**Hand-over after the visit: driverless stand-on vehicle for a pedestrian plaza**

The plaza's operator wants a slow vehicle that circles all day among pedestrians. Visitors step on while it creeps, ride a few minutes standing, and step off. Nobody steers. It should look like plaza furniture, not like a machine.

**Riders**
- Three standing, 225 kg together; a lone rider may weigh 100 kg.
- Step no higher than 200 mm; handrail between 950 and 1,200 mm.
- Each standing place takes 750 N; the handrail takes a 750 N sideways push.
- Riders can slow or stop it themselves.

**Route**
- 5 km/h, on stone that is often wet, with ramps of 1 in 12.
- Stop from full speed within 1.5 m, on the level and down the ramp, whoever is aboard.
- No larger than 1,350 x 800 mm; it must turn round in a 1.5 m passage.
- 180 kg empty at most. Two attendants must be able to push it home when the power is dead.
- Two hours on the level between charges.
- Outdoors in rain.

**Safety**
- It must notice a person lying on the ground, on any side.
- Protective stops to ISO 13849, performance level d.

**Service**
- The operator's garage has a jack but no hoist. Wheels are changed there.
- Electronics must be reachable with the vehicle standing on its wheels. Two people may lift 50 kg between them.

**Business**
- Ten vehicles a year.
- Factory cost up to 45,000 euros each. No more than 3,000 euros in total for tooling that serves only this product.
- We build it ourselves, as a joinery with a small metal shop. Our sheet material varies in thickness, and we can't hold a tall assembly to a millimetre.

# The design

I aim for 150 kg empty, so with three riders 375 kg rolls, or 3,680 N. A 1 in 12 ramp pulls 305 N; rolling at 2 % adds 74 N. Climbing at 5 km/h therefore takes about 380 N, or 530 W. A stop at 1 m/s² takes 0.97 m from 1.39 m/s and leaves half a metre for reaction. It needs 375 N on the level and 375 + 305 = 680 N down the ramp. That last figure, on wet stone with a friction of perhaps 0.5, shapes the running gear.

**Three people on a narrow deck**

The deck is 1,195 x 695 mm with 110 mm corners. Turning about its middle it sweeps a 1,305 mm circle, so the deck fits the passage if it pivots on the spot.

The electronics need a tall body, which also carries the handrail. A straight central spine is the obvious layout. Around a rack that is 138 mm deep with its fan, and two 26 mm walls, it would be 190 mm wide and leave 252 mm on either side, less than a shoe. I choose a rounded V in plan: its apex and both noses reach the deck's edges, and three standing places lie outside and between its arms. The handrail is the body's top edge, at 1,080 mm.

**Grip on wet stone**

Two driven wheels at mid-length steer by their difference in speed. Four end wheels must then roll sideways. A 136 mm caster with 40 mm of trail sweeps 108 mm about its swivel. The deck's rim begins 302 mm from the centreline, so the swivel could stand no further out than 194 mm. Omni wheels don't swing and stand at 255 mm, which a narrow, tall vehicle needs.

If six wheels shared the load equally, the driven pair would bear a third, 1,230 N. The ramp stop would need 680/1,230 = 0.55 and slide. So on each side a swing arm carries the drive wheel and the front wheel, a rocker carries the rear wheel, and a shackle joins them. The arm pivots 210 mm ahead of the drive axle; the rocker pivots 270 mm behind it. The shackle pulls with 140/208 of the rear load R. Moments about the arm's pivot give a drive load of 0.95 F + 0.87 R, F being the front load. That is 48 % of the weight, about 1,760 N, and the ramp stop needs about 0.4.

At the ramp's foot the middle wheel must drop 410/12/2 = 17 mm below the line of its neighbours. The arms swing 3.1° each way, which gives about 22 mm. Cellular polyurethane blocks centre and damp them, and buffers end the travel. Arms and rockers are laser-cut 12 mm S355, with turned tubes welded in and reamed afterwards.

Each drive is a bought 400 W gearmotor. It gives 1.27 N m x 15 x 0.9 = 17 N m, so the pair pushes with 457 N at the 75 mm tyre radius, against 380 N. The ramp stop asks 25.5 N m a wheel; the peak is 34. At 177 rpm the motor turns at 2,650 of its 3,000 rpm. The spring brake's 2 N m becomes 30 at the wheel, so the pair holds 800 N against the ramp's 305. The motors lie lengthwise, ahead of their right-angle gearboxes: each reaches 240 mm from its gearbox axis, and only 360 mm is free between the arms. One latching handle frees both brakes by cable when the vehicle must be pushed.

The gearbox carries no rider. The axle runs in two 6204 bearings 36 mm apart. With 880 N on a tyre 10 mm outside the outer one, that bearing takes 880 x 46/36 = 1,120 N, against a static rating near 6,500.

**A tall body without a mould**

A moulded shell would look smooth, but tools for one this tall would use up the 3,000 euros. Routed sheet needs only a cutting file. I stack 75 rings of 12 mm plywood, glued over beech dowels; a 1 mm bevel marks most layers. Walls are mostly 26 mm, and 34 mm at the foot and the open hatches. Inside corners keep the router's 3.5 mm radius. Vents and sound slots are 6 mm grooves sunk into a layer's top.

Seventy-five sheets that are each 0.3 mm off move the top by 22.5 mm. So the body is held only at its foot, by four M6 bolts and two pins. Near the top an aluminium tie is screwed into it, with three guide pins that slide in steel posts. The stack may stand 25 mm high or low and is still braced.

A 750 N push on the handrail makes 675 N m at the deck. Toward the apex, the two bay-side bolts resist on a lever of 580 mm, at about 580 N each, which is little for M6.

The chassis is welded 40 x 30 x 2 steel tube under a plywood deck faced with teak and oak. Brackets, trays and the rack are laser-cut, folded where needed, since ten a year pays for no press tool.

**Seeing, stopping, keeping dry**

Four safety scanners look out through corner slits 81 mm above the ground, low enough for a person lying down. Two more stand in notches in the noses. A safety controller, not the computer, picks their fields by speed; the shortest is 0.2 m, so that riders can board. It watches the ramp-down through its own encoder leads. Riders have three hand sensors in the top panel and two stop buttons.

Two batteries in series give 51.2 V x 24 Ah = 1,230 Wh. Electronics draw up to 204 W, about 225 W with the converter's loss, and level travel about 150 W at 70 % efficiency, so 80 % of the charge lasts 2.6 hours. The rack is a splash-proof box. Its filter fan moves 25 m³/h, which carries about 8 W per kelvin, so 70 W warms the air by 9 K.

Motor leads end near the arm pivots, where they move least. Chassis and body looms meet the rack at four sealed plugs. Two hoses lead rain from the top panel down inside the apex.

**Getting at things**

The body parts at a dry seam 480 mm up, held by five bolts behind small hatches. With the top panel off, two looms and the hoses parted, two people lift the upper part over the posts. The rim comes apart at dry finger joints. An end cap held by two screws bares both end wheels and the jacking point; a side panel bares a drive wheel.

Assembly runs upward: welded chassis, arms and drives, power box and batteries from below, deck, posts and rack, shell, tie and top panel, rim, and the loose hatches last.

**Check against the brief**

- Size: met as drawn, about 1,200 x 695 mm over badges and sensors. Turning: the deck itself fits as drawn, about 1,305 of 1,500 mm. That leaves 97 mm on either side for the scanners' field, or the walls stop the turn; whether it can halt within that has to be worked out. The wider stance that the push on the handrail calls for breaks the width limit and leaves the turning open.
- Step 180 mm, handrail 1,080 mm: met.
- Mass: 150 kg is the aim, and the parts add up to an estimated 156; to be weighed. Pushing by hand: to be tested.
- 5 km/h up the ramp with 225 kg: met by calculation, 457 N against 380. Payload on the frame: not shown yet. A 75 kg rider on the deck's very end puts an estimated 110 MPa in a rail, a 100 kg rider up to a third more. The steel yields at 235, but the fatigue of the lugs' welds under daily boarding must be worked out before release.
- Stopping: about 1 m plus reaction with three riders; to be tested. Missed for a lone 100 kg rider at the leading end down a wet ramp: I estimate 0.5 m/s², or 1.9 m. Ramps should be taken at 3 km/h. The safety controller must hold it to that downhill, with a safe tilt sensor and the longest field: 0.83²/(2 x 0.5) = 0.7 m plus reaction, on the present pivots. Will the buyer take the slower descent? An empty stop just over a ramp's foot may also slip for a moment; the distance this adds must be worked out with the new pivots.
- In stops down a ramp with a lone leading rider, or on the level if that rider weighs 100 kg, the far wheels lift, and the deck leans up to 3.1° on its buffers. That is the price of loading the drive wheels. The arm and rocker pivots must move until the end wheels stay down; a gentler stop from 3 km/h must make up for the lost grip, which has to be worked out.
- Standing places: to be tested with 750 N, and with 1,000 N for the 100 kg rider. Handrail, 750 N: the bolts hold; the glued stack is to be tested. Standing free, the vehicle misses this: empty, it tips at 1,470 x 255/1,080 = 347 N, which its width sets. Even ballasted to 180 kg, the wheels must stand 750 x 1,080/1,766 = 459 mm out. With the present 92 mm from wheel to edge, the deck would be 2 x (459 + 92) = 1,102 mm wide and sweep about 1,535 mm, too much for both the 800 mm limit and the passage. So the buyer must grant more width, and the deck needs rounder corners; whether wheels and scanners still fit in them has to be worked out.
- Rider control: provided; reach from the bay to be tested.
- Lying person: scan plane at 81 mm; coverage to be tested. Missed close beside the long sides: the slits' ends hide a wedge there, about 0.25 m deep at mid-length. There is no contact bumper behind the scanners. More safety sensors or a contact edge along the sides must close the gap.
- Performance level d: nose scanners and controller are rated for it; the corner scanners and the whole chain are still to be verified.
- Running time: 2.6 hours estimated; to be tested. Rain: to be tested.
- Wheel change with a jack: met by layout. Electronics with the vehicle on its wheels: met for the rack; missed for the power box, which only drops out of the jacked vehicle. Its units must move up onto the post in the body's front arm, above the seam; room and cooling have to be worked out. Upper body: about 40 kg estimated; to be weighed.
- Tooling and factory cost: not costed. Routed layers, flat laser-cut parts, and bought drives and wheels serve both.

**Open points**

Not yet in the model below:
- Wider stance with rounder corners, new pivots, the ramp speed limit, cover for the blind wedges and raised power units: these hold up its release.

design.py (build123d, millimetres) builds the pieces and their assembly, and ends with product, the parts list, where each made piece names the folder of its shop programs. Its other words: bodies: what moves as one, the first standing still; joins: how the copies of a body hold; joints: a tree, each at 0 in the pose drawn; stops: copies that meet at the end of a range; loops: pins that close a linkage; couples: gears, screws, belts and cables; rolls: how it runs on the floor; cables: drawn only; order: each copy with the way it comes from, and how far; show: about six seconds of the product at work; along: threaded on before the wire is fixed; bends: pressed aside as the other moves; carries: the load of its use; yearly: how many are made in a year; spec: the ratings, loads, sizes and flows of such a product; drives: what moves each axis; tools: tool points with their payload. Part 1 of 4:

FILE: design.py
"""Stand-on driverless plaza vehicle for three riders, with a body of stacked plywood layers.

x runs across the deck from the apex to the bay, y along it from the rear to the front, z up from the floor.
"""
import math
from functools import cache

from build123d import *


# ---------------------------------------------------------------- deck
PLY = 12
DECK_L, DECK_W, DECK_R = 1195, 695, 110
CLEARANCE = 48
RIM_LAYERS = 9
FRAME_TOP = CLEARANCE + RIM_LAYERS * PLY
DECK_TOP = FRAME_TOP + 2 * PLY
RIM_W, RIM_ROOM_R = 45, 55
RIM_TUCK = (24, 17, 11, 6.5, 3, 1, 0)  # at the underside of each rim layer
RIM_JOINT, FINGER, FINGER_GAP, FINGER_RELIEF = 293, 10, 1, 0.5
SLIT_LAYER, SLIT_X, SLIT_Y, SLIT_H = 3, 140, 385, 18
SLIT_Z = CLEARANCE + (SLIT_LAYER - 1) * PLY + SLIT_H / 2
# The rim comes apart at its dry finger joints. Each end cap pulls off after two screws in its slits are out, and bares the end wheels and the end tube;
# each side panel hangs by two ears, and bares a drive wheel
CLEAT_X, CLEAT_W, CLEAT_T, CLEAT_LAYERS, CLEAT_HOLES, CAP_HANGER_W, CAP_HANGER_T = 185, 48, 3, (5, 6), 32, 24, 10
EAR_LAYER, EAR_AT, EAR_W = 7, (291, 148), 26
SMALL_PILOT, CLEAT_SCREW_L = 2, 25  # for wood screws of 3
LAMP_LAYER, LAMP_Y, LAMP_DEPTH, LAMP_LEAD_X = 8, 411, 7, -162
BORDER, BOARD_LAP, BOARD_GAP = 14, 4, 0.5
WEEP_D, WEEP_X = 6, 285  # the subfloor drains under the boards' seams
BOARD_ANGLE, PALE_W, DARK_W = 45, 47, 93
BOARD_START = {"Rear": -16, "Bay": -3, "Front": 375}  # edge of a pale board, across the grain from the deck's centre
BADGE_W, BADGE_H, BADGE_R, BADGE_T, BADGE_Z = 100, 70, 12, 2.5, 95
EDGE = 1  # the bevel that marks each layer
CORNER_R = 3.5  # inside corners keep the router's radius

# ---------------------------------------------------------------- body
LAYERS = 75
TOP = DECK_TOP + LAYERS * PLY
# Half the plan as corners (x, y, radius): apex, waist, three round the nose, bay.
PLAN_FOOT = ((-DECK_W / 2, 122, 120), (-18, 350, 600), (148, DECK_L / 2, 85), (DECK_W / 2, DECK_L / 2, DECK_R), (DECK_W / 2, 412, 140), (42, 100, 220))
PLAN_MID = ((-328, 121, 122), (-6, 343, 600), (160, 594, 85), (337, 594, 98), (337, 430, 130), (48, 115, 250))
PLAN_TOP = ((-298, 102, 128), (10, 341, 600), (166, 570, 90), (307, 570, 80), (307, 434, 115), (10, 156, 280))
WALL, HATCH_WALL = 26, 34
FOOT_LAYERS = 3  # four bolts draw these down on the chassis
LOCATOR_AT, LOCATOR_D, LOCATOR_HOLE, LOCATOR_UP, LOCATOR_TAPER = (290, 374), 9, 9.5, 20, 10  # two pins in the deck find the body
# The body comes apart at a dry seam under the scanners' notches. Its upper part lifts off by the handrail and bares the rack.
SEAM_LAYER = 25
# A bolt behind each hatch on the seam holds the two parts together, and two pins align them
SEAM_BOLT_IN, SEAM_PIN_AT, BOSS_LAYERS, BOSS_DEPTH, BOSS_W, SPANNER_DEPTH, SPANNER_W = 37, (-165, 228), range(SEAM_LAYER - 1, SEAM_LAYER + 4), 57, 76, 49, 50
RAIL_W, RAIL_R, GRIP_R = 30, 5, 3
GRIP_LAYERS = range(72, LAYERS)
UNDERCUT_LAYERS, UNDERCUT = (71, 72), 6  # room for the fingers under the handrail
INNER_SLOT_AT, INNER_SLOT_L, INNER_SLOT_DEPTH = (-298, 48), 44, 12
NOTCH_LAYERS = range(26, 30)
NOTCH_Y_OUT, NOTCH_Y_BAY, NOTCH_TIP, NOTCH_R = 478, 340, (218, 472), 48
SCANNER_AT, SCANNER_D, SCANNER_H, SCANNER_PLAY = (254, 510), 100, 94, 2
SCANNER_LAYERS = (23, 24, 25, 30)
SCANNER_COLLAR_D = 112
LIGHT_LAYER, LIGHT_LEAD_Y = 66, 40
LEDGE_LAYER, LEDGE, GASKET_LEDGE = LIGHT_LAYER + 1, 28, 7  # two steps carry the top tie and the gasket
SLOT_H = 6
NOSE_SLOTS = (range(52, 56), (8, 366), (153, 252))  # layers, and both ends on the wall
APEX_SLOTS = (range(52, 56), (-166, 223))
SPEAKER_SLOTS = (range(49, 52), (-166, 223), (-233, 182))
APEX_VENT = (range(31, 37), (-326, 96))
BAY_VENT = (range(30, 37), (52, 43))
PILLARS, PILLAR_D = ((140, 530), (300, 545), (290, 420), (-300, 100)), 12  # carry the layers over the long slots
RIDER_EYES = ((50, (216, 313)), (55, (-126, 240)))  # layer and place, on both arms
EYE_W, EYE_H = 24, 9
SHIELD_W, SHIELD_UP, SHIELD_DOWN, SHIELD_T, SHIELD_SUNK = 40, 22, 30, 6, 2.5
HIGH_LAYER, LOW_LAYER = 59, 35  # a shield's axis lies on top of this layer
CAMERAS = ((216, -586), (326, -482), (216, 586), (-315, 0))
BUTTONS = ((294, -557), (294, 557))
SONARS = ((216, -602), (216, 602))
EAVE_W, EAVE_OUT = 48, 13
BARREL_D, BARREL_L, BARREL_PITCH = 16, 28, 1  # M16 x 1 panel thread
NICHE_W, NICHE_DEPTH, GROOVE_W = 26, 45, 8  # a niche opens into the hollow above it, 26 x 20 for the plug
# Hatches: first layer, layers, both ends on the wall, gap at each end, and whether the wall is open behind.
# Those on the seam cover its bolts; the top ones and the front long one cover a blind recess
HATCHES = {
    "Rear bay top": (59, 3, (271, -383), (217, -327), 1, False), "Front bay top": (59, 3, (217, 327), (271, 383), 1, False),
    "Rear outer top": (59, 3, (-198, -193), (-136, -239), 1, False), "Front outer top": (59, 3, (-136, 239), (-198, 193), 1, False),
    "Rear bay middle": (26, 3, (191, -262), (140, -207), 1, False), "Front bay middle": (26, 3, (140, 207), (191, 262), 1, False),
    "Rear outer middle": (26, 3, (-46, -326), (7, -379), 1, False), "Front outer middle": (26, 3, (7, 379), (-46, 326), 1, False),
    "Apex": (26, 3, (-328, -97), (-285, -156), 1, False),
    "Rear long": (32, 5, (205, -280), (65, -100), 1, True), "Front long": (32, 5, (65, 100), (205, 280), 7, False),
    "Door": (6, 12, (118, -175), (60, -84), 1, True)}
SEAM_HATCHES = [name for name, (n, *_) in HATCHES.items() if n == SEAM_LAYER + 1]
LOCK_LAYERS, KEYHOLE_IN, KEYHOLE_W, KEYHOLE_H = {"Rear long": 34, "Door": 11}, 9, 9, 9  # both open hatches have a keyhole at each end
# A cupboard lock is screwed on behind each keyhole, and throws its bolt behind the wall
LOCK, LOCK_BOLT, LOCK_THROW, LOCK_PLAY, LOCK_SCREW_BACK, LOCK_SCREW_L = (30, 34, 9), (28, 8, 4), 10, 0.3, 4, 20
SLAT_W, SLAT_R, PRY_W, PRY_DEPTH, MAGNET_D, MAGNET_H = 14, 3, 8, 18, 6, 3
CATCH_HOLE = MAGNET_D + 0.1  # the seats of the magnets that keep an unlocked hatch in its jambs
SILL, JAMB = 0.8, 14  # a hatch's headroom, and how far an open one overlaps its jambs
DOWEL_D, DOWEL_HOLE, DOWEL_LEAD, DOWEL_LAYERS = 6, 6.2, 1.5, 12
DOWEL_SHORT = 8  # a dowel ends so far inside its hole, as the sheets may be 0.5 thin
# Dowel groups: first layer, depth in the wall, places on each arm; none crosses the seam
DOWEL_GROUPS = ((1, 13, (-95, 272), (-340, 50)), (8, 13, (-70, 298), (-335, 72)), (14, 13, (-120, 255), (-245, 185)), (26, 13, (-95, 272), (-215, 205)),
                (36, 13, (-70, 298), (-245, 185)), (45, 13, (-95, 272), (-35, 320)), (54, 15, (-62, 290), (-8, 348)), (63, 15, (-90, 266), (100, 480)))
RIM_DOWEL_IN, END_DOWEL_X, SIDE_DOWEL_Y = 36, 90, 200
BLOCK_Y = (RIM_JOINT + FINGER + FINGER_GAP / 2 + SLIT_Y) / 2  # the middle of the block between a slit and the finger joint

# ---------------------------------------------------------------- chassis
TUBE_W, TUBE_H, TUBE_WALL, TUBE_R = 40, 30, 2, 4
FRAME_BOTTOM = FRAME_TOP - TUBE_H
RAIL_X, CROSS_Y = 195, 310
END_Y = DECK_L / 2 - RIM_W - CLEAT_T - CAP_HANGER_T - TUBE_W / 2  # with the end cap off, a jack goes under the middle of the end tube
RAIL_L, CROSS_L, END_TUBE_L = 2 * END_Y - TUBE_W, 2 * RAIL_X - TUBE_W, 2 * RAIL_X + TUBE_W
RIVNUT_D, RIVNUT_L = 9, 14
TRAY_X, PAN_X, CORNER_X, CORNER_OUT_X = 120, 55, 168, 200
EDGE_BREAK = 0.3  # on the cut edges of swing arms, rockers and belly pan; it is milled but not drawn
TAB_L, TAB_W, TAB_T = 36, 32, 6
TAB_X = RAIL_X + TUBE_W / 2 + TAB_L / 2
FLOOR_SCREWS, BODY_BOLTS = ((TAB_X, 180), (-TAB_X, 315)), ((TAB_X, 316), (-TAB_X, 183))  # the bolts lie under the body's wall
T_NUT_D, T_NUT_L, T_NUT_FLANGE_D, T_NUT_FLANGE_T, SMALL_WASHER_T = 7.5, 9, 19, 1.5, 1.6
LUG_R, LUG_SKEW, LUG_T, LUG_TOP, PIN_D, PIN_Z = 18, 30, 8, FRAME_TOP - TUBE_R - 4, 16, 68
LUG_IN, LUG_OUT = RAIL_X - TUBE_W / 2 - LUG_T, RAIL_X + TUBE_W / 2 + LUG_T
PIN_PLAY, END_PLAY, PIN_HEAD_H, PIN_COLLAR, PIN_TAIL, WASHER_T = 0.06, 0.8, 3, 3, 6, 3
CLIPS = {16: (12, 23, 1.3), 12: (9, 18.5, 1.1)}  # DIN 6799, by the pin's size: groove, outside, thickness
PAD_L, PAD_W, PAD_T, FOOT_T, FOOT_HOLES = 110, 76, 10, 8, 56
APEX_POST_X, ARM_POST, ARM_ANGLE = -175, (80, CROSS_Y), 46
POST_W, POST_WALL, POST_R, POST_PLAY, POST_L = 30, 2, 3, 1, 760
POST_Z = FRAME_TOP + PAD_T + FOOT_T
# The body is held at its foot alone. The top tie is screwed into it, and the tie's guide pins slide in the posts:
# the stack of layers may stand 25 higher or lower, by the sheets' thickness and by the weather.
TIE_Z, TIE_T, TIE_SCREW_IN = DECK_TOP + LEDGE_LAYER * PLY, 6, 15.5
TIE_TOP = TIE_Z + TIE_T
TIE_WINDOW = (90, 244, 15, -103)  # a hand reaches the looms' plugs through it
TIE_SCREWS = ((-298, 85), (-180, 195), (-20, 325), (95, 465), (307, 500), (170, 300), (25, 120))
GUIDE_D, GUIDE_L, GUIDE_TAPER, GUIDE_THREAD, GUIDE_ROOM = POST_W - 2 * POST_WALL - POST_PLAY, 130, 15, 18, 32
GASKET_W, GASKET_FREE, GASKET_H, PANEL_T, SPACER_H = 6, 9, 6, 5, 12
PANEL_Z = TIE_TOP + SPACER_H
PANEL_APEX_SCREWS, PANEL_ARM_SCREWS = ((-220, 48), (-125, 150), (-44, 62)), ((-140, -2), (-45, -4), (45, -6), (140, -10), (250, -20))
# The acrylic grows with heat and wet from a still point in the apex: it is cut smaller toward that point, and has slots on the arms
PANEL_GAP, PANEL_GROWTH, PANEL_STILL_X, PANEL_SLOT_L, PANEL_WASHER_D = 1, 0.0025, -100, 8, 14
HAND_SENSORS = ((-80, 0), (200, 455), (200, -455))
DRAIN, DRAIN_L, STRAINER_D, STRAINER_PITCH, HOSE_D, HOSE_X = (-195, 75), 22, 6, 11, 14, -227  # each drain is bonded under four holes in the panel

# ---------------------------------------------------------------- running gear
OMNI_D, OMNI_Y, OMNI_X, OMNI_W = 2 * PIN_Z, 410, 255, 52
ROLLERS, ROLLER_D, ROLLER_L, ROLLER_PIN, ROLLER_ROW, OMNI_DISC_D = 6, 22, 50, 5, 12, 80
ROLLER_R = (OMNI_D - ROLLER_D) / 2
WHEEL_D, WHEEL_W, WHEEL_X, HUB_D, HUB_X, HUB_W, HUB_DISH_D, HUB_BOSS_D = 150, 40, 239, 120, 246, 28, 104, 40
BAND_D, BOND_GAP, HUB_LIP = 126, 0.15, 2  # the tyre's steel band is bonded on, up to the hub's lip
HUB_HOLES, HUB_HOLE_D, HUB_HOLE_R = 6, 20, 36
AXLE_Z = WHEEL_D / 2
# On each side a swing arm carries the drive wheel and the front wheel, a rocker the rear wheel, and a shackle links the two.
# Each end wheel passes as much load to the drive wheel as it bears itself, so the tyres bear half the weight and grip in a stop either way.
# All three wheels follow a change of grade of 1 in 10
ARM_X, ARM_T, ARM_H, ARM_PIVOT_Y, ROCKER_H, ROCKER_PIVOT_Y = 180, 12, 64, 210, 50, -270
SHACKLE_Y, SHACKLE_Z, SHACKLE_L, SHACKLE_W, SHACKLE_T, SHACKLE_PLAY, SHACKLE_PIN = -62, 73, 34, 24, 4, 0.5, 12
SHACKLE_X, EYE_R, EYE_BORE = ARM_X - SHACKLE_PLAY - SHACKLE_T, 13, 14
PIVOT_D, PIVOT_BORE, BUSH_L, BUSH_FLANGE, BUSH_PRESS, WELD_GAP = 30, 18, 17, 1, 0.05, 0.3
PIVOT_L = TUBE_W - 2 * BUSH_FLANGE - END_PLAY
BOSS_X = ARM_X - ARM_T / 2
BOSS_L = OMNI_X - OMNI_W / 2 - 0.3 - BOSS_X
BUFFER_X, BUFFER_Y, BUFFER = 191, 95, (24, 30, 13)
# A cellular spring behind and before each arm's pivot centres and damps it. The front one has the longer lever:
# it holds the deck up when a lone rider at either end lifts the far wheels in a stop downhill.
SPRING_YS, SPRING = (-140, 190), (14, 50, 20)  # 20 free, 19 fitted, 11 and 9 on the buffers
WHEEL_ROOM, WHEEL_POCKET_L, WHEEL_POCKET_DEPTH = 100, 70, 5  # in the subfloor and under the boards, for the wheel on its buffer
BEARING_ID, BEARING_OD, BEARING_W = 20, 47, 14  # 6204
SEAL_ID, SEAL_OD, SEAL_W, SEAL_PRESS = 25, 37, 7, 0.25  # DIN 3760
HOUSING_D, HOUSING_L, FLANGE_D, FLANGE_T, SPIGOT_D, SPIGOT_L, GEAR_HOLES = 58, 52, 84, 10, 52, 10, (56, 42)
HOUSING_X = ARM_X + ARM_T
INNER_BEARING_X, OUTER_BEARING_X, BEARING_FLOAT = 186, 222, 0.4
SLEEVE_X = OUTER_BEARING_X + BEARING_W
HUB_KEY_X = HUB_X + HUB_W / 2
AXLE_X, AXLE_END, STUB_D, STUB_END, COLLAR_D, AXLE_THREAD, RELIEF_D, RELIEF_L = 148, 298, 15, 184, 26, 16, 13, 4
KEY_L, STUB_KEY, HUB_KEY, STUB_KEY_X = 22, 5, 6, 165  # DIN 6885
STUB_KEY_DEPTH, HUB_KEY_DEPTH, STUB_KEYWAY, HUB_KEYWAY = 3, 3.5, 2.3, 2.8  # DIN 6885
RATIO, MOTOR_TORQUE, GEAR_YIELD, TOP_SPEED = 15, 1.27, 0.9, 5000 / 3.6  # N m; mm a second
MOTOR_IN, MOTOR_W, MOTOR_Y, BRAKE_Y, ENCODER_Y, MOTOR_END = 50, 60, 93, 183, 215, 240
MOTOR_PLUG_Y, MOTOR_PLUG, BRAKE_PLUG_Y, ENCODER_PLUG_Y = 159, (24, 22, 32), 210, 228
BRAKE_D, LEVER_Y, LEVER_T, LEVER_R, ANCHOR_X, BOWDEN_D = 58, 199, 4, 52, 40, 5  # the brake's release lever, and the seats of its Bowden cable

# ---------------------------------------------------------------- electrics
SHEET, BEND_R, FLOOR_Z = 2, 2, 52
BATTERY = (300, 152, 96)
BATTERY_Y, BATTERY_HOLES, LEAD_Z = (CROSS_Y + END_Y) / 2, (240, 90), 91
BATTERY_SOCKET, BATTERY_SOCKET_X, LEAD_Y = (22, 24, 18), 77, 323
TRAY_L, TRAY_WALL, TRAY_END, TRAY_TAB = 290, 80.5, 122, 90
PAN_W, PAN_WALL, PAN_END = 170, 283, 326
COVER_WALL, COVER_H, COVER_L, COVER_SCREWS = 62, 62, 556, (154, 480)
GLANDS = {"Feed": (28, -215), "Coil": (17, -130), "Signal": (13, -96), "Converter": (20, 105)}  # a pair of each, left and right
GROMMET, GROMMET_D = (35, 60), 20
SOCKET_W, SOCKET_H, SOCKET_SHARE = 14, 5, 0.7
# Boxed units: place on their plate, size, and the span of their two M4 holes.
POWER_UNITS = {"Motor driver": ([(0, 0)], (110, 160, 32), 80), "Converter": ([(0, 145)], (100, 110, 22), 70),
               "Contactor": ([(-28, -165), (28, -165)], (44, 60, 32), 28), "Brake chopper": ([(0, 230)], (110, 50, 25), 80)}
# The breaker, its fuses and the lever that frees both brakes stand right behind the door.
DOOR_Z, DOOR_BOLTS, DOOR_PANEL_L, DOOR_PANEL_H, DOOR_PANEL_T = 315, 100, 195, 150, 4
DOOR_UNITS = {"Breaker": ([(138, 49)], (80, 44, 50), 56), "Release base": ([(138, -47)], (80, 40, 24), 56)}
HANDLE_AT, HANDLE, HANDLE_SWING, HANDLE_CRANK, HANDLE_STOP_R, HANDLE_STOP_D = (-26, -8), (66, 10, 12), 50, 15, 24, 6
# The rack is a splash-proof box: welded ends, a lid on a gasket and thumb screws, and four sealed plugs for all its leads.
RACK_Z, RACK_H, RACK_W, RACK_DEPTH, RACK_FLANGE, RACK_BOLTS = 560, 516, 228, 100, 18, 440
END_GAP, BACK_GAP = 0.8, 0.5  # round an end, for the weld
LID_SEAL_FREE, LID_SEAL_H, LID_SCREW_X, LID_SCREWS, LID_PITCH, CLINCH_HOLE = 3, 2, 125.5, 5, 120, 5.4
LOOM_X, LOOM_OUT, LOOM_D, LOOM_IN, LOOM_SPIGOT, LOOM_L = 62, 70, 32, 22, (28, 20), 55
LOOM_RINGS = ((12, 9), (9, 6.5))  # a lower and an upper loom: how many leads lie round the middle one, and how far out
# A filter fan on the lid draws air from the bay's vent and blows it on the board; it leaves past the computer below and the safety relay above.
FAN_UP, OUTLET_UP, FILTER_W, FILTER_HOLES, FILTER_D, FAN_T, OUTLET_T, LOUVRE_W, LOUVRE_PITCH = 13, 190, 92, 71.5, 76, 34, 14, 5, 8
RACK_UNITS = {"Computer": ([(0, -123)], (180, 130, 55), 140), "Safety relay": ([(-42, 86)], (130, 76, 55), 40),
              "Inertial unit": ([(62, 86)], (60, 40, 25), 40), "Router": ([(-52, 165)], (110, 70, 32), 50), "Amplifier": ([(55, 165)], (90, 70, 35), 50)}
PCB_L, PCB_W, PCB_T, PCB_HOLES, PCB_UP, STANDOFF_L = 130, 80, 1.6, (120, 70), -4, 10
# The board's plugs, in four rows: first place, step to the next, and what each one feeds.
# Those of the 5 V rider sensors, the computer and the safety relay are each of a series of their own, so that no swapped lead brings 24 V to a 5 V part.
PLUG_ROWS = (((-45, -32), (18, 0), ("Supply", "Rear light", "Computer", "Driver", "Safety relay", "Front light")),
             ((-45.5, 32), (13, 0), ("Hand 3", "Router", "Hand 1", "Fan", "Upper light", "Amplifier", "Inertial unit", "Hand 2")),
             ((-58, -14), (0, 14), ("Sonar 1", "Rider 1", "Rider 3")), ((58, -14), (0, 14), ("Sonar 2", "Rider 2", "Rider 4")))
PLUGS, PLUG_H = {name: (x + k * dx, y + k * dy) for (x, y), (dx, dy), names in PLUG_ROWS for k, name in enumerate(names)}, 7
SPEAKER_Z, SPEAKER_BOLTS, SPEAKER, SPEAKER_HOLES = 795, 50, (80, 80, 40), 50
WING_Y, WING_L, WING_ANGLE, WING_H, SPEAKER_U = 99, 120, 55, 90, 72
SERVICE_Z, SERVICE_BOLTS, SERVICE_L, SERVICE_H, SERVICE_T, SERVICE_U = 582, 36, 160, 70, 4, (75, 115, 35)  # charge socket, key switch, reset button
MOUNT_T, MOUNT_SCREWS, SCANNER_HOLE_R, SCANNER_PLUG_L, PILOT_D = 4, ((-55, 62), (-55, -62), (-10, 66), (-10, -66)), 36, 8, 3
# Cable ways: beside the batteries, under and between the tubes, beside the power box, over the middle tube, and under the body's ledge.
DUCT_X, DUCT_Z, DUCT_HIGH, SIDE_LANE, MIDDLE_LANE, ARM_LANE, ARM_SADDLES, ARM_DROP = 157, 113, 146, 76, -20, -40, (-120, 60), 95
SADDLE, SADDLE_WINDOW, SADDLE_X, DRAIN_Y, SIDE_SADDLE_Y, RACK_SADDLE_Y, POST_SADDLE_Z = (22, 12, 23), 18, 162, 115, 120, 150, 220
# A safety scanner hangs upside down in each corner, its plane in the middle of the slit: 81 above the ground, under a person who lies there.
CORNER_SCANNER_X, CORNER_D, CORNER_H, CORNER_HEAD_D, CORNER_HEAD_H, CORNER_PLANE, CORNER_HOLES = 251, 60, 86, 48, 36, 62.5, 40
CORNER_Z = SLIT_Z + CORNER_PLANE

CLEAR = {3: 3.4, 4: 4.5, 5: 5.5, 6: 6.6, 8: 9}  # ISO 273
SIDES = (-1, 1)
UP = (Align.CENTER, Align.CENTER, Align.MIN)
DOWN = (Align.CENTER, Align.CENTER, Align.MAX)


# ================================================================ outlines
def turn_at(a, b, c):
    """Directions into and out of the corner b, and the angle between them, positive to the left."""
    u, w = (Vector(*b[:2]) - Vector(*a[:2])).normalized(), (Vector(*c[:2]) - Vector(*b[:2])).normalized()
    return u, w, math.atan2(u.cross(w).Z, u.dot(w))


def corners_of(points):
    return zip([points[-1], *points[:-1]], points, [*points[1:], points[0]])


def outline(points):
    """The face inside corners (x, y, radius): straight lines and tangent arcs."""
    arcs = []
    for a, b, c in corners_of(points):
        u, w, angle = turn_at(a, b, c)
        tip, run = Vector(*b[:2]), b[2] * math.tan(abs(angle) / 2)
        arcs.append((tip - u * run, tip + (w - u).normalized() * b[2] * (1 / math.cos(angle / 2) - 1), tip + w * run))
    edges = []
    for (start, middle, end), following in zip(arcs, [*arcs[1:], arcs[0]]):
        if (end - start).length > 1e-6:
            edges.append(Edge.make_three_point_arc(start, middle, end))
        edges.append(Edge.make_line(end, following[0]))
    face = Face(Wire(edges))
    return face if face.normal_at().Z > 0 else -face


def inset(points, depth):
    """The same corners, moved inward by depth."""
    hand = math.copysign(1, sum(turn_at(*corner)[2] for corner in corners_of(points)))
    moved = []
    for a, b, c in corners_of(points):
        u, w, angle = turn_at(a, b, c)
        tip = Vector(*b[:2]) + Vector(0, 0, hand).cross(u + w).normalized() * depth / math.cos(angle / 2)
        moved.append((tip.X, tip.Y, b[2] - depth * hand * math.copysign(1, angle)))
    return moved


def mirrored(half):
    return [*half, *((x, -y, r) for x, y, r in reversed(half))]


def at_y(a, b, y, r):
    return a[0] + (b[0] - a[0]) * (y - a[1]) / (b[1] - a[1]), y, r


def at_x(a, b, x, r):
    return x, a[1] + (b[1] - a[1]) * (x - a[0]) / (b[0] - a[0]), r


def layer_z(n):
    return DECK_TOP + (n - 1) * PLY


def rim_z(k):
    return CLEARANCE + (k - 1) * PLY


def plan(n):
    """The corners of body layer n, on a parabola through foot, middle and top."""
    t = (max(n, 1) - 1) / (LAYERS - 1)
    shares = ((1 - t) * (1 - 2 * t), 4 * t * (1 - t), t * (2 * t - 1))
    return mirrored([tuple(sum(s * v for s, v in zip(shares, values)) for values in zip(*corner)) for corner in zip(PLAN_FOOT, PLAN_MID, PLAN_TOP)])


def notched_plan(n):
    """The same with both noses cut back behind the scanners."""
    apex, waist, nose, _, cheek, bay = plan(n)[:6]
    return mirrored([apex, waist, at_y(waist, nose, NOTCH_Y_OUT, NOTCH_R), (*NOTCH_TIP, NOTCH_R), at_y(cheek, bay, NOTCH_Y_BAY, NOTCH_R), bay])


def opening(depth=0):
    """The hollow of the handrail."""
    return inset(plan(LAYERS), RAIL_W + depth)


def room(n):
    """The hollow of layer n: the noses are solid where scanners and shields are seated, the walls thicker at the hatches and the foot."""
    if n >= LIGHT_LAYER:
        return opening(LEDGE if n <= LEDGE_LAYER else GASKET_LEDGE if n == LEDGE_LAYER + 1 else -UNDERCUT * (n in UNDERCUT_LAYERS))
    solid_nose = n in (*NOTCH_LAYERS, *SCANNER_LAYERS, LOW_LAYER, LOW_LAYER + 1, HIGH_LAYER, HIGH_LAYER + 1)
    corners = inset(notched_plan(n) if solid_nose else plan(n), HATCH_WALL if n in hatch_layers("Rear long") else WALL)
    thick = inset(plan(n), HATCH_WALL)
    if n <= FOOT_LAYERS + 1:
        corners = mirrored([*thick[:2], *corners[2:4], *thick[4:6]])
    if n in hatch_layers("Door"):
        corners = mirrored([*corners[:5], thick[5]])
    if n in (HIGH_LAYER, HIGH_LAYER + 1):
        corners = mirrored([at_x(corners[0], corners[1], corners[0][0] + NICHE_DEPTH - PLY, NOTCH_R), *corners[1:6]])
    return corners


@cache
def station(n, place, depth=0):
    """The frame on the wall of layer n nearest to a place, its x pointing out."""
    face, under = (outline(inset(plan(n), d)).outer_wire() for d in (0, 1))
    point = face.closest_points(Vertex(*place, 0))[0]
    out = (point - under.closest_points(Vertex(*point))[0]).normalized()
    return Location(point - out * depth, (0, 0, math.degrees(math.atan2(out.Y, out.X))))


def point_on(frame, x=0, y=0, z=0):
    return (frame * Pos(x, y, z)).position


def both(place):
    return [(place[0], side * place[1]) for side in SIDES]


def recess(frame, depth, width):
    """A round-cornered cut into the wall."""
    return outline([(*tuple(point_on(frame, x, y))[:2], CORNER_R) for x, y in ((-depth, -width / 2), (WALL, -width / 2), (WALL, width / 2), (-depth, width / 2))])


def through_wall(n, ends, behind=(), before=()):
    """The zone between two places on the wall, reaching past both its faces."""
    first, last = (station(n, end) for end in ends)
    inner = [point_on(first, -HATCH_WALL - 6), *map(Vector, behind), point_on(last, -HATCH_WALL - 6)]
    outer = [point_on(last, WALL), *map(Vector, before), point_on(first, WALL)]
    return outline([(p.X, p.Y, 0) for p in inner + outer])


def post_frames():
    """Apex, rear arm and front arm; x runs along the pad."""
    return [Location((APEX_POST_X, 0, 0), (0, 0, 90)), *(Location((ARM_POST[0], side * ARM_POST[1], 0), (0, 0, side * ARM_ANGLE)) for side in SIDES)]


def along_arm(side, u, v=0, z=0):
    """A point u toward the nose and v toward the bay from an arm's post."""
    return point_on(post_frames()[1 + (side > 0)], u, -side * v, z)


def scanner_frame(side):
    return Location((SCANNER_AT[0], side * SCANNER_AT[1], 0), (0, 0, side * ARM_ANGLE))


def shields():
    """Layer and frame of each shield's seat: cameras, stop buttons, sonars."""
    return [(n, station(n + 2, place, SHIELD_SUNK)) for n, places in ((HIGH_LAYER, CAMERAS + BUTTONS), (LOW_LAYER, SONARS)) for place in places]


def hatch_layers(name):
    return range(HATCHES[name][0], HATCHES[name][0] + HATCHES[name][1])


def hatch_middle(name):
    return HATCHES[name][0] + HATCHES[name][1] // 2


@cache
def hatch_frame(name):
    """The frame on the middle of a hatch's face, and its width."""
    n = hatch_middle(name)
    a, b = (station(n, end).position for end in HATCHES[name][2:4])
    out = (b - a).normalized().cross(Vector(0, 0, 1))
    middle = station(n, tuple((a + b) / 2)[:2]).position
    return Location(middle, (0, 0, math.degrees(math.atan2(out.Y, out.X)))), round((b - a).length)


def hatch_recess(name):
    frame, width = hatch_frame(name)
    return recess(frame, SLAT_W, width)


def catch_layers(name):
    """An open hatch has magnets in its lowest and highest slats, which face those in the jambs."""
    layers = hatch_layers(name)
    return (layers[0], layers[-1]) if HATCHES[name][5] else ()


def catch_frames(name):
    """On the back of a catch slat, z toward its face."""
    y = hatch_frame(name)[1] / 2 - HATCHES[name][4] - JAMB / 2
    return [Pos(-SLAT_W, side * y, (PLY + SILL) / 2) * Plane.YZ.location for side in SIDES]


def jamb_seats(n):
    """The magnets' seats in layer n, as (frame with z into the wood, diameter, depth)."""
    return [(hatch_frame(name)[0] * Pos(0, 0, -SILL) * frame * Rot(180, 0, 0), CATCH_HOLE, MAGNET_H) for name in HATCHES if n in catch_layers(name) for frame in catch_frames(name)]


def slat_kind(name, n):
    """An open hatch has its keyholes in one slat, and its locks' screws in the two next to it."""
    if n in catch_layers(name):
        return "catch slat"
    return {0: "lock slat", 1: "screw slat"}.get(abs(n - LOCK_LAYERS[name]), "slat") if name in LOCK_LAYERS else "slat"


def lock_frames(name):
    """On the back of a slat behind each keyhole: x toward the hatch's end, z into the body."""
    y = hatch_frame(name)[1] / 2 - HATCHES[name][4] - KEYHOLE_IN
    return [Location(Plane((-SLAT_W, side * y, PLY / 2), x_dir=(0, side, 0), z_dir=(-1, 0, 0))) for side in SIDES]


def slat_seats(name, kind):
    """The holes in a slat's back, as (frame with z into the wood, diameter, depth)."""
    if kind == "screw slat":
        return [(frame * Pos(-LOCK_SCREW_BACK, 0) * Rot(180, 0, 0), SMALL_PILOT, LOCK_SCREW_L - LOCK[2]) for frame in lock_frames(name)]
    return [(frame, CATCH_HOLE, MAGNET_H) for frame in catch_frames(name) if kind == "catch slat"]


def doorway(name, n):
    """What is cut away behind an open hatch: its jambs give way to the locks, and are rebated for their bolts."""
    (frame, width), gap = hatch_frame(name), HATCHES[name][4]
    if abs(n - LOCK_LAYERS[name]) > 1:
        return [recess(frame, 2 * WALL, width - 2 * (gap + JAMB))]
    rebate = frame * Pos(LOCK_PLAY - SLAT_W - (LOCK[2] - LOCK_BOLT[2]) / 2, 0) * Rot(0, 0, 180)
    return [recess(frame, 2 * WALL, width), recess(rebate, 0, width + 2 * (LOCK_THROW + CORNER_R))]


def seam_bolts():
    return [point_on(hatch_frame(name)[0], -SEAM_BOLT_IN) for name in SEAM_HATCHES]


def seam_pins():
    return [station(SEAM_LAYER, spot, WALL / 2).position for spot in both(SEAM_PIN_AT)]


def magnet_spots(name):
    """A blind hatch stands on magnets in its sill."""
    width = hatch_frame(name)[1]
    return [(-SLAT_W / 2, side * round(width / 4)) for side in (() if catch_layers(name) else SIDES if width > 100 else (1,))]


def dowel_spots():
    return [(first, station(first + DOWEL_LAYERS // 2, spot, depth).position) for first, depth, *places in DOWEL_GROUPS for place in places for spot in both(place)]


def rim_dowels():
    x, y = DECK_W / 2 - RIM_DOWEL_IN, DECK_L / 2 - RIM_DOWEL_IN
    return [(i * a, j * b) for a, b in ((x, SIDE_DOWEL_Y), (x, BLOCK_Y), (END_DOWEL_X, y)) for i in SIDES for j in SIDES]


def ear_spots():
    return grid(2 * EAR_AT[0], 2 * EAR_AT[1])


def cleat_seats(k):
    """The pilot holes in layer k of an end cap, as (frame with z into the wood, diameter, depth)."""
    return [(Pos(i * CLEAT_X + j * CLEAT_HOLES / 2, DECK_L / 2 - RIM_W, PLY / 2) * Rot(-90, 0, 0), SMALL_PILOT, CLEAT_SCREW_L - CLEAT_T) for i in SIDES for j in SIDES if k in CLEAT_LAYERS]


def floor_screws():
    return [spot for place in FLOOR_SCREWS for spot in both(place)]


def body_bolts():
    return [spot for place in BODY_BOLTS for spot in both(place)]


def tie_screws():
    return [tuple(station(LAYERS, spot, RAIL_W + TIE_SCREW_IN).position)[:2] for place in TIE_SCREWS for spot in both(place)]


def post_spots():
    return [tuple(frame.position)[:2] for frame in post_frames()]


def panel_screws():
    return [*(spot for place in PANEL_APEX_SCREWS for spot in both(place)), *(tuple(along_arm(side, *place))[:2] for place in PANEL_ARM_SCREWS for side in SIDES)]


def under_screws():
    """Rivet nuts under the tubes: battery trays, belly pan, corner plates."""
    return [[(i * a, j * b) for a, b in spots for j in SIDES for i in SIDES] for spots in
            (((TRAY_X, CROSS_Y), (TRAY_X, END_Y)), ((PAN_X, CROSS_Y),), ((CORNER_X, END_Y), (CORNER_OUT_X, END_Y)))]


def deck_plan(depth=0):
    return inset(mirrored([(side * DECK_W / 2, DECK_L / 2, DECK_R) for side in SIDES]), depth)


def standing_place(name):
    """The window in the deck frame that a place's boards fill; they reach under the wall."""
    apex, waist, nose, _, cheek, bay = inset(plan(1), BOARD_LAP)[:6]
    x, y, tip = DECK_W / 2 - BORDER, DECK_L / 2 - BORDER, 8
    if name == "Bay":
        return mirrored([bay, at_x(cheek, bay, x, tip)])
    side = 1 if name == "Front" else -1
    return [(a, side * b, r) for a, b, r in (at_x(apex, waist, -x, tip), waist, at_y(waist, nose, y, tip), (-x, y, DECK_R - BORDER))]


@cache
def boards(name):
    """Each board of a place as (from, to, pale) across the grain; a sliver at either end is part of its neighbour."""
    box = outline(standing_place(name)).rotate(Axis.Z, -BOARD_ANGLE).bounding_box()
    pitch, low, high = PALE_W + DARK_W, box.min.Y, box.max.Y
    seams = sorted(s for k in range(-8, 9) for s in (BOARD_START[name] + k * pitch, BOARD_START[name] + k * pitch - PALE_W) if low + 22 < s < high - 22)
    return [(a, b, (BOARD_START[name] - (a + b) / 2) % pitch < PALE_W) for a, b in zip([low - 1, *seams], [*seams, high + 1])]


def board_frame(name, k):
    return Rot(0, 0, BOARD_ANGLE) * Pos(0, sum(boards(name)[k - 1][:2]) / 2)


def weep_holes():
    """Where a seam of the boards passes just inside the rim."""
    angle, holes = math.radians(BOARD_ANGLE), []
    for name in BOARD_START:
        x, place = WEEP_X if name == "Bay" else -WEEP_X, outline(inset(standing_place(name), WEEP_D))
        spots = [(x, round((seam + x * math.sin(angle)) / math.cos(angle), 1)) for seam, _, _ in boards(name)[1:]]
        holes += [spot for spot in spots if abs(spot[1]) < END_Y and place.is_inside(spot)]
    return holes


# ================================================================ body and deck
def layer_outside(n):
    """The outer outline of layer n, with the eaves over the cameras."""
    with BuildSketch() as sketch:
        add(outline(notched_plan(n) if n in NOTCH_LAYERS else inset(plan(n), LAMP_DEPTH * (n == LIGHT_LAYER))))
        if n == HIGH_LAYER + 3:
            root = EAVE_W / 2 + EAVE_OUT + 16
            for _, frame in shields()[:len(CAMERAS)]:
                add(frame * outline([(-20, -root, 0), (EAVE_OUT, -EAVE_W / 2, 6), (EAVE_OUT, EAVE_W / 2, 6), (-20, root, 0)]))
    return sketch.sketch


def layer_inside(n):
    """The hollow of layer n, less the bosses for the seam's bolts."""
    with BuildSketch() as sketch:
        add(plain := outline(room(n)))
        if n in BOSS_LAYERS:
            boss = outline(mirrored([(-WALL / 2, BOSS_W / 2 + WALL, 0), (-BOSS_DEPTH, BOSS_W / 2, 10)]))
            add([hatch_frame(name)[0] * boss for name in SEAM_HATCHES], mode=Mode.SUBTRACT)
            roots = [corner for corner in sketch.vertices() if plain.outer_wire().distance_to(corner) < 0.01 and all(corner.distance_to(old) > 0.01 for old in plain.vertices())]
            fillet(roots, CORNER_R)
    return sketch.sketch


def layer_slots(n):
    """Sound slots and vents, sunk into the top of layer n."""
    zones = []
    for side in SIDES:
        if n in NOSE_SLOTS[0]:
            first, last = ((x, side * y) for x, y in NOSE_SLOTS[1:])
            zones.append(through_wall(n, (first, last), before=((DECK_W, side * NOSE_SLOTS[2][1]), (DECK_W, side * DECK_L), (NOSE_SLOTS[1][0], side * DECK_L))))
        if n in SPEAKER_SLOTS[0]:
            zones.append(through_wall(n, [(x, side * y) for x, y in SPEAKER_SLOTS[1:]]))
    for layers, end in (APEX_SLOTS, APEX_VENT):
        if n in layers:
            zones.append(through_wall(n, both(end), before=((-DECK_W, end[1]), (-DECK_W, -end[1]))))
    if n in BAY_VENT[0]:
        zones.append(through_wall(n, both(BAY_VENT[1])))
    if n in UNDERCUT_LAYERS:
        zones += [recess(station(LAYERS, spot, RAIL_W - UNDERCUT) * Rot(0, 0, 180), INNER_SLOT_DEPTH, INNER_SLOT_L) for spot in both(INNER_SLOT_AT)]
    return zones


def top_edges(part):
    return part.faces().sort_by(Axis.Z)[-1].edges()


def layer_holes(n):
    """The round holes through layer n, as (diameter, places)."""
    holes = [(DOWEL_HOLE, [spot for first, spot in dowel_spots() if first <= n < first + DOWEL_LAYERS])]
    if n < FOOT_LAYERS:
        holes.append((LOCATOR_HOLE, both(LOCATOR_AT)))
    if n <= FOOT_LAYERS + 1:
        holes.append((T_NUT_D, body_bolts()))
    if SEAM_LAYER - 1 <= n <= SEAM_LAYER + 1:
        holes.append((T_NUT_D, seam_bolts()))
    if SEAM_LAYER - 1 <= n <= SEAM_LAYER + 2:
        holes.append((LOCATOR_HOLE if n > SEAM_LAYER else LOCATOR_D + 0.1, seam_pins()))
    if n in SCANNER_LAYERS:
        holes.append((SCANNER_D + 2 * SCANNER_PLAY, both(SCANNER_AT)))
    if n in SCANNER_LAYERS[:2]:
        holes.append((PILOT_D, [point_on(scanner_frame(side), *spot) for side in SIDES for spot in MOUNT_SCREWS]))
    if n in (LIGHT_LAYER, LEDGE_LAYER):
        holes += [(PILOT_D, tie_screws()), (GUIDE_ROOM, post_spots())]
    return [(d, places) for d, places in holes if places]


def drilling(frame, d, depth):
    """A drilled hole along a frame's z, with its point."""
    return frame * turned([(0, 0), (d, 0), (d, depth), (0, depth + 0.3 * d)])

def make_layer(n):
    """One ring of the body, n counted from the deck."""
    top, hatches_above = Plane.XY.offset(PLY), [name for name in HATCHES if hatch_layers(name)[0] == n + 1]
    with BuildPart() as layer:
        extrude(layer_outside(n), PLY)
        if n in (SEAM_LAYER, *GRIP_LAYERS):
            fillet(top_edges(layer), GRIP_R)
        elif n < LAYERS:
            chamfer(top_edges(layer), EDGE)
        with BuildSketch():
            add(layer_inside(n))
            for d, places in layer_holes(n):
                with Locations(*places):
                    Circle(d / 2)
            for axis_layer, frame in shields():
                if axis_layer - 2 <= n <= axis_layer + 2:
                    add(recess(frame, 0, SHIELD_W + 2 * CORNER_R - (10 if n == axis_layer - 2 else 0)))
                if n in (axis_layer, axis_layer + 1):
                    add(recess(frame, NICHE_DEPTH, NICHE_W))
            for name, (*_, is_open) in HATCHES.items():
                if n in hatch_layers(name):
                    add(hatch_recess(name))
                    if is_open:
                        add(doorway(name, n))
                    if name in SEAM_HATCHES and n > SEAM_LAYER + 1:
                        add(recess(hatch_frame(name)[0], SPANNER_DEPTH, SPANNER_W))
        extrude(amount=PLY, mode=Mode.SUBTRACT)
        if n == LAYERS:
            fillet(top_edges(layer), RAIL_R)
        elif n > UNDERCUT_LAYERS[-1]:
            fillet(layer.faces().sort_by(Axis.Z)[-1].inner_wires().sort_by(SortBy.LENGTH)[-1].edges(), GRIP_R)

        sunk = layer_slots(n)
        sunk += [recess(hatch_frame(name)[0], PRY_DEPTH, PRY_W) for name in hatches_above if "long" not in name]
        if n == LIGHT_LAYER:
            sunk.append(recess(station(n, (-DECK_W, LIGHT_LEAD_Y)), 3 * WALL, GROOVE_W))
        if sunk:
            with BuildSketch(top):
                add(sunk)
                if n in NOSE_SLOTS[0]:
                    with Locations(*(station(NOSE_SLOTS[0][2], spot, WALL - PILLAR_D / 3).position for place in PILLARS for spot in both(place))):
                        Circle(PILLAR_D / 2, mode=Mode.SUBTRACT)
            extrude(amount=-SLOT_H, mode=Mode.SUBTRACT)
        if eyes := [recess(station(n, spot), WALL + 10, EYE_W) for eye_layer, place in RIDER_EYES if n == eye_layer for spot in both(place)]:
            with BuildSketch(top):
                add(eyes)
            extrude(amount=-EYE_H, mode=Mode.SUBTRACT)
        if hatches_above:
            with BuildSketch(top):
                add([hatch_recess(name) for name in hatches_above])
            extrude(amount=-SILL, mode=Mode.SUBTRACT)
        if sills := [point_on(hatch_frame(name)[0], *spot, PLY - SILL) for name in hatches_above for spot in magnet_spots(name)]:
            with Locations(*sills):
                Cylinder(MAGNET_D / 2, MAGNET_H, align=DOWN, mode=Mode.SUBTRACT)
        for seat in jamb_seats(n):
            add(drilling(*seat), mode=Mode.SUBTRACT)
        if n == FOOT_LAYERS:
            with Locations(*((x, y, PLY) for x, y in body_bolts())):
                Cylinder(T_NUT_FLANGE_D / 2 + 0.5, T_NUT_FLANGE_T, align=DOWN, mode=Mode.SUBTRACT)
    return layer.part


def slat_outside(name):
    return hatch_frame(name)[0].inverse() * outline(plan(hatch_middle(name)))


@cache
def make_slat(name, kind="slat"):
    """One layer of a hatch, with the curve of the wall."""
    length = hatch_frame(name)[1] - 2 * HATCHES[name][4]
    with BuildPart() as slat:
        extrude(slat_outside(name), PLY)
        chamfer(top_edges(slat), EDGE)
        with BuildSketch():
            with Locations((-SLAT_W, 0)):
                RectangleRounded(2 * WALL, length, SLAT_R, align=(Align.MIN, Align.CENTER))
            if spots := magnet_spots(name):
                with Locations(*spots):
                    Circle(MAGNET_D / 2, mode=Mode.SUBTRACT)
        extrude(amount=PLY, mode=Mode.INTERSECT)
        if kind == "lock slat":
            with Locations(*((0, frame.position.Y, PLY) for frame in lock_frames(name))):
                Box(2 * WALL, KEYHOLE_W, KEYHOLE_H, align=DOWN, mode=Mode.SUBTRACT)
        for seat in slat_seats(name, kind):
            add(drilling(*seat), mode=Mode.SUBTRACT)
    return slat.part


def rim_joint(k):
    return RIM_JOINT + (FINGER if k % 2 else -FINGER)


def rim_room(k):
    """The hollow of a rim layer; the upper ones reach into it with their ears."""
    x, y, (ear_x, ear_y) = DECK_W / 2 - RIM_W, DECK_L / 2 - RIM_W, EAR_AT
    ear = [(x, ear_y - EAR_W, 8), (ear_x - EAR_W / 2, ear_y - EAR_W / 2, 8), (ear_x - EAR_W / 2, ear_y + EAR_W / 2, 8), (x, ear_y + EAR_W, 8)]
    quarter = [*ear * (k >= EAR_LAYER), (x, y, RIM_ROOM_R)]
    return outline(mirrored([*quarter, *((-a, b, r) for a, b, r in reversed(quarter))]))


def rim_ring(k):
    """A whole layer of the rim, before it is divided: the lower ones tuck in toward the floor, and the fingers are eased on one face."""
    with BuildPart() as whole:
        if k < len(RIM_TUCK):
            extrude(outline(deck_plan(RIM_TUCK[k])).moved(Pos(0, 0, PLY)), -PLY, taper=math.degrees(math.atan((RIM_TUCK[k - 1] + EDGE - RIM_TUCK[k]) / PLY)))
        else:
            extrude(outline(deck_plan()), PLY)
            chamfer(top_edges(whole), EDGE)
        with BuildSketch():
            add(rim_room(k))
            with Locations(*rim_dowels()):
                Circle(DOWEL_HOLE / 2)
            if k >= EAR_LAYER:
                with Locations(*ear_spots()):
                    Circle(CLEAR[6] / 2)
        extrude(amount=PLY, mode=Mode.SUBTRACT)
        if k > 1:
            with Locations(*((0, side * RIM_JOINT, PLY * (k >= len(RIM_TUCK))) for side in SIDES)):
                Box(DECK_L, 2 * FINGER + FINGER_GAP, 2 * FINGER_RELIEF, mode=Mode.SUBTRACT)
        if k == SLIT_LAYER + 1:
            with Locations(*((i * (SLIT_X + DECK_R), j * (SLIT_Y + DECK_R)) for i in SIDES for j in SIDES)):
                Box(2 * DECK_R, 2 * DECK_R, SLIT_H - PLY, align=UP, mode=Mode.SUBTRACT)
    return whole.part


def lamp_band(outer, inner, end, r=0):
    """A band round the front of the deck, between two depths."""
    out, back = deck_plan(outer)[:2], deck_plan(inner)[:2]
    return outline([(out[0][0], end, 0), *out, (out[1][0], end, 0), (back[1][0], end, r), back[1], back[0], (back[0][0], end, r)])


@cache
def make_rim_end(k):
    with BuildPart() as end:
        add(rim_ring(k))
        with Locations((0, SLIT_Y if k == SLIT_LAYER else rim_joint(k) + FINGER_GAP / 2)):
            Box(2 * SLIT_X if k == SLIT_LAYER else DECK_L, DECK_L, PLY, align=(Align.CENTER, Align.MIN, Align.MIN), mode=Mode.INTERSECT)
        if k == LAMP_LAYER:
            extrude(lamp_band(-LAMP_DEPTH, LAMP_DEPTH, LAMP_Y, CORNER_R), PLY, mode=Mode.SUBTRACT)
            with Locations((LAMP_LEAD_X, DECK_L / 2, PLY)):
                Box(GROOVE_W, 3 * RIM_W, SLOT_H, align=DOWN, mode=Mode.SUBTRACT)
        for seat in cleat_seats(k):
            add(drilling(*seat), mode=Mode.SUBTRACT)
    return end.part


def make_rim_block():
    """It joins an end cap's layers between the slit and the finger joint."""
    with BuildPart() as block:
        add(rim_ring(SLIT_LAYER))
        with Locations((0, BLOCK_Y)):
            Box(DECK_W, 2 * (SLIT_Y - BLOCK_Y), PLY, align=(Align.MIN, Align.CENTER, Align.MIN), mode=Mode.INTERSECT)
    return block.part


@cache
def make_rim_side(k):
    with BuildPart() as side:
        add(rim_ring(k))
        Box(DECK_W, 2 * rim_joint(k) - FINGER_GAP, PLY, align=(Align.MIN, Align.CENTER, Align.MIN), mode=Mode.INTERSECT)
        if k == SLIT_LAYER + 1:
            extrude(recess(Pos(DECK_W / 2, 0), 18, 14), PLY, mode=Mode.SUBTRACT)
    return side.part


def wheel_room(length):
    return oblong(WHEEL_W + 10, length, 10, WHEEL_X)


def deck_holes():
    """Through both sheets of the deck: the body's bolts and its two locating pins."""
    return [(T_NUT_D, body_bolts()), (LOCATOR_D + 0.1, both(LOCATOR_AT))]


def make_subfloor():
    with BuildPart() as floor:
        extrude(outline(deck_plan()), PLY)
        chamfer(top_edges(floor), EDGE)
        with BuildSketch():
            add(outline(room(1)))
            add(wheel_room(WHEEL_ROOM))
            for d, places in (*deck_holes(), (WEEP_D, weep_holes())):
                with Locations(*places):
                    Circle(d / 2)
        extrude(amount=PLY, mode=Mode.SUBTRACT)
        with Locations(*((x, y, PLY) for x, y in floor_screws() + ear_spots())):
            CounterBoreHole(T_NUT_D / 2, T_NUT_FLANGE_D / 2 + 0.5, T_NUT_FLANGE_T)
    return floor.part


def make_deck_frame():
    with BuildPart() as frame:
        extrude(outline(deck_plan()), PLY)
        chamfer(top_edges(frame), EDGE)
        with BuildSketch():
            add([outline(room(1)), *(outline(standing_place(name)) for name in BOARD_START)])
            for d, places in deck_holes():
                with Locations(*places):
                    Circle(d / 2)
        extrude(amount=PLY, mode=Mode.SUBTRACT)
    return frame.part


def make_board(name, k):
    """A floor board of plywood faced with teak or oak, its grain along x."""
    low, high, _ = boards(name)[k - 1]
    with BuildPart() as board:
        with BuildSketch():
            add(board_frame(name, k).inverse() * outline(inset(standing_place(name), BOARD_GAP / 2)))
            Rectangle(2 * DECK_L, high - low - BOARD_GAP, mode=Mode.INTERSECT)
        extrude(amount=PLY)
        if name == "Bay":
            extrude(board_frame(name, k).inverse() * wheel_room(WHEEL_POCKET_L), WHEEL_POCKET_DEPTH, mode=Mode.SUBTRACT)
    return board.part


def dowel_profile(layers):
    tip, end = DOWEL_D - DOWEL_LEAD, layers * PLY - DOWEL_SHORT
    return [(0, 0), (tip, 0), (DOWEL_D, DOWEL_LEAD), (DOWEL_D, end - DOWEL_LEAD), (tip, end), (0, end)]


def make_dowel(layers):
    return turned(dowel_profile(layers))


def locator_profile():
    """z = 0 under the two sheets that it is glued in."""
    end = 2 * PLY + LOCATOR_UP
    return [(0, 0), (LOCATOR_D - 1, 0), (LOCATOR_D, 0.5), (LOCATOR_D, end - LOCATOR_TAPER), (LOCATOR_D - LOCATOR_TAPER / 2, end), (0, end)]


def make_locating_pin():
    return turned(locator_profile())


def make_shield():
    with BuildPart() as shield:
        with BuildSketch():
            with Locations((0, SHIELD_W / 2 - SHIELD_DOWN)):
                Circle(SHIELD_W / 2)
                Rectangle(SHIELD_W, SHIELD_UP + SHIELD_DOWN - SHIELD_W / 2, align=(Align.CENTER, Align.MIN))
        extrude(amount=SHIELD_T)
        chamfer(top_edges(shield), EDGE)
        Cylinder(BARREL_D / 2 + 0.2, SHIELD_T, align=UP, mode=Mode.SUBTRACT)
    return shield.part


def plate(face, thickness, holes=(), windows=()):
    """A flat piece with round holes, given as (diameter, places), and windows, given as faces."""
    with BuildPart() as flat:
        with BuildSketch():
            add(face)
            for window in windows:
                add(window, mode=Mode.SUBTRACT)
            for d, places in holes:
                with Locations(*places):
                    Circle(d / 2, mode=Mode.SUBTRACT)
        extrude(amount=thickness)
    return flat.part


def oblong(length, width, r, x=0):
    return outline(mirrored([(x + side * length / 2, width / 2, r) for side in SIDES]))


def grid(x, y):
    return [(i * x / 2, j * y / 2) for i in SIDES for j in SIDES]


def make_badge():
    return plate(oblong(BADGE_W, BADGE_H, BADGE_R), BADGE_T)


def make_scanner_collar():
    return ring(SCANNER_D + 1, SCANNER_COLLAR_D, SHEET)


def make_top_panel():
    strainers = [(x + a, y + b) for x, y in both(DRAIN) for a, b in grid(STRAINER_PITCH, STRAINER_PITCH)]
    corners = [(x - PANEL_GROWTH * (x - PANEL_STILL_X), y - PANEL_GROWTH * y, r) for x, y, r in opening(PANEL_GAP)]
    screws, in_apex = panel_screws(), len(SIDES) * len(PANEL_APEX_SCREWS)
    with BuildSketch() as slots:
        for x, y in screws[in_apex:]:
            with Locations((x, y)):
                SlotOverall(PANEL_SLOT_L, CLEAR[4], rotation=math.degrees(math.atan2(y, x - PANEL_STILL_X)))
    return plate(outline(corners), PANEL_T, [(CLEAR[5], screws[:in_apex]), (BARREL_D + 0.4, HAND_SENSORS), (STRAINER_D, strainers)], [slots.sketch])


def make_top_tie():
    holes = [(CLEAR[8], post_spots()), (4, panel_screws()), (BARREL_D + 10, [*HAND_SENSORS[1:], *both(DRAIN)])]
    with BuildPart() as tie:
        add(plate(outline(opening(GASKET_LEDGE + 1)), TIE_T, holes, [oblong(*TIE_WINDOW)]))
        with Locations(*((x, y, TIE_T) for x, y in tie_screws())):
            CounterSinkHole(CLEAR[4] / 2, 4, counter_sink_angle=90)
    return tie.part


# ================================================================ chassis
def tube_holes(name):
    """Places of the rivet nuts along a tube's bottom wall."""
    return [side * x for x in {"Rail": (), "End tube": (TRAY_X, CORNER_X, CORNER_OUT_X), "Cross tube": (TRAY_X, PAN_X)}[name] for side in SIDES]


def chassis_tube(name, length):
    with BuildPart() as tube:
        with BuildSketch(Plane.YZ):
            RectangleRounded(TUBE_W, TUBE_H, TUBE_R)
            RectangleRounded(TUBE_W - 2 * TUBE_WALL, TUBE_H - 2 * TUBE_WALL, TUBE_R - TUBE_WALL, mode=Mode.SUBTRACT)
        extrude(amount=length / 2, both=True)
        for x in tube_holes(name):
            with Locations((x, 0, -TUBE_H / 2)):
                Cylinder(RIVNUT_D / 2, 3 * TUBE_WALL, mode=Mode.SUBTRACT)
    return tube.part


def make_rail():
    return chassis_tube("Rail", RAIL_L)


def make_end_tube():
    return chassis_tube("End tube", END_TUBE_L)


def make_cross_tube():
    return chassis_tube("Cross tube", CROSS_L)


def make_lug():
    """Its top is set forward, clear of the brake's cable seat and of the rear cross tube."""
    back, front, top, under_rail = LUG_SKEW - LUG_R, LUG_SKEW + LUG_R, LUG_TOP - PIN_Z, FRAME_BOTTOM - PIN_Z - 4
    face = outline([(front, top, 3), (back, top, 3), (back, under_rail, 10), (-LUG_R, LUG_R / 2, LUG_R), (-LUG_R, -LUG_R, LUG_R - 1), (LUG_R, -LUG_R, LUG_R - 1), (front, under_rail, 20)])
    return plate(face, LUG_T, [(PIN_D, [(0, 0)])])


def make_deck_tab():
    return plate(oblong(TAB_L, TAB_W, 2), TAB_T, [(CLEAR[6] + 1, [(0, 0)])])


def make_cap_hanger():
    """Its tapped hole is at the origin, at the slit's height."""
    half, top = CAP_HANGER_W / 2, LUG_TOP - SLIT_Z
    return plate(outline([(-half, -half, 4), (half, -half, 4), (half, top, 2), (-half, top, 2)]), CAP_HANGER_T, [(6, [(0, 0)])])  # M6


def cleat_holes():
    return [(side * CLEAT_HOLES / 2, rim_z(k) + PLY / 2 - SLIT_Z) for k in CLEAT_LAYERS for side in SIDES]


def make_cap_cleat():
    """Narrow where it crosses the slit, out of the scanner's view."""
    half, wide, waist, top = CAP_HANGER_W / 2, CLEAT_W / 2, rim_z(CLEAT_LAYERS[0]) - SLIT_Z, rim_z(CLEAT_LAYERS[-1] + 1) + CLEAT_T - SLIT_Z
    with BuildPart() as cleat:
        add(plate(outline([(-half, -half, 4), (half, -half, 4), (wide, waist, 6), (wide, top, 4), (-wide, top, 4), (-wide, waist, 6)]), CLEAT_T, [(CLEAR[6] + 1, [(0, 0)])]))
        with Locations(*((x, y, CLEAT_T) for x, y in cleat_holes())):
            CounterSinkHole(CLEAR[3] / 2, 3, counter_sink_angle=90)
    return cleat.part


def pad_holes():
    return grid(FOOT_HOLES, FOOT_HOLES)


def make_post_pad():
    return plate(oblong(PAD_L, PAD_W, 15), PAD_T, [(8, pad_holes())])


def post_holes():
    """Wall and height of the holes for rivet nuts, the same in all posts: rack, service panel, speaker bracket, door panel."""
    pairs = ((-1, RACK_Z, RACK_BOLTS), (1, SERVICE_Z, SERVICE_BOLTS), (1, SPEAKER_Z, SPEAKER_BOLTS), (1, DOOR_Z, DOOR_BOLTS))
    return [(wall, z + side * span / 2) for wall, z, span in pairs for side in SIDES]


def make_post():
    with BuildPart() as post:
        with BuildSketch():
            RectangleRounded(POST_W, POST_W, POST_R)
            RectangleRounded(POST_W - 2 * POST_WALL, POST_W - 2 * POST_WALL, POST_R - POST_WALL, mode=Mode.SUBTRACT)
        extrude(amount=POST_L)
        with Locations(*((0, wall * POST_W / 2, z - POST_Z) for wall, z in post_holes())):
            Cylinder(RIVNUT_D / 2, 3 * POST_WALL, rotation=(90, 0, 0), mode=Mode.SUBTRACT)
    return post.part


def make_post_foot():
    return plate(oblong(PAD_W, PAD_W, 8), FOOT_T, [(CLEAR[8], grid(FOOT_HOLES, FOOT_HOLES)), (12, [(0, 0)])])
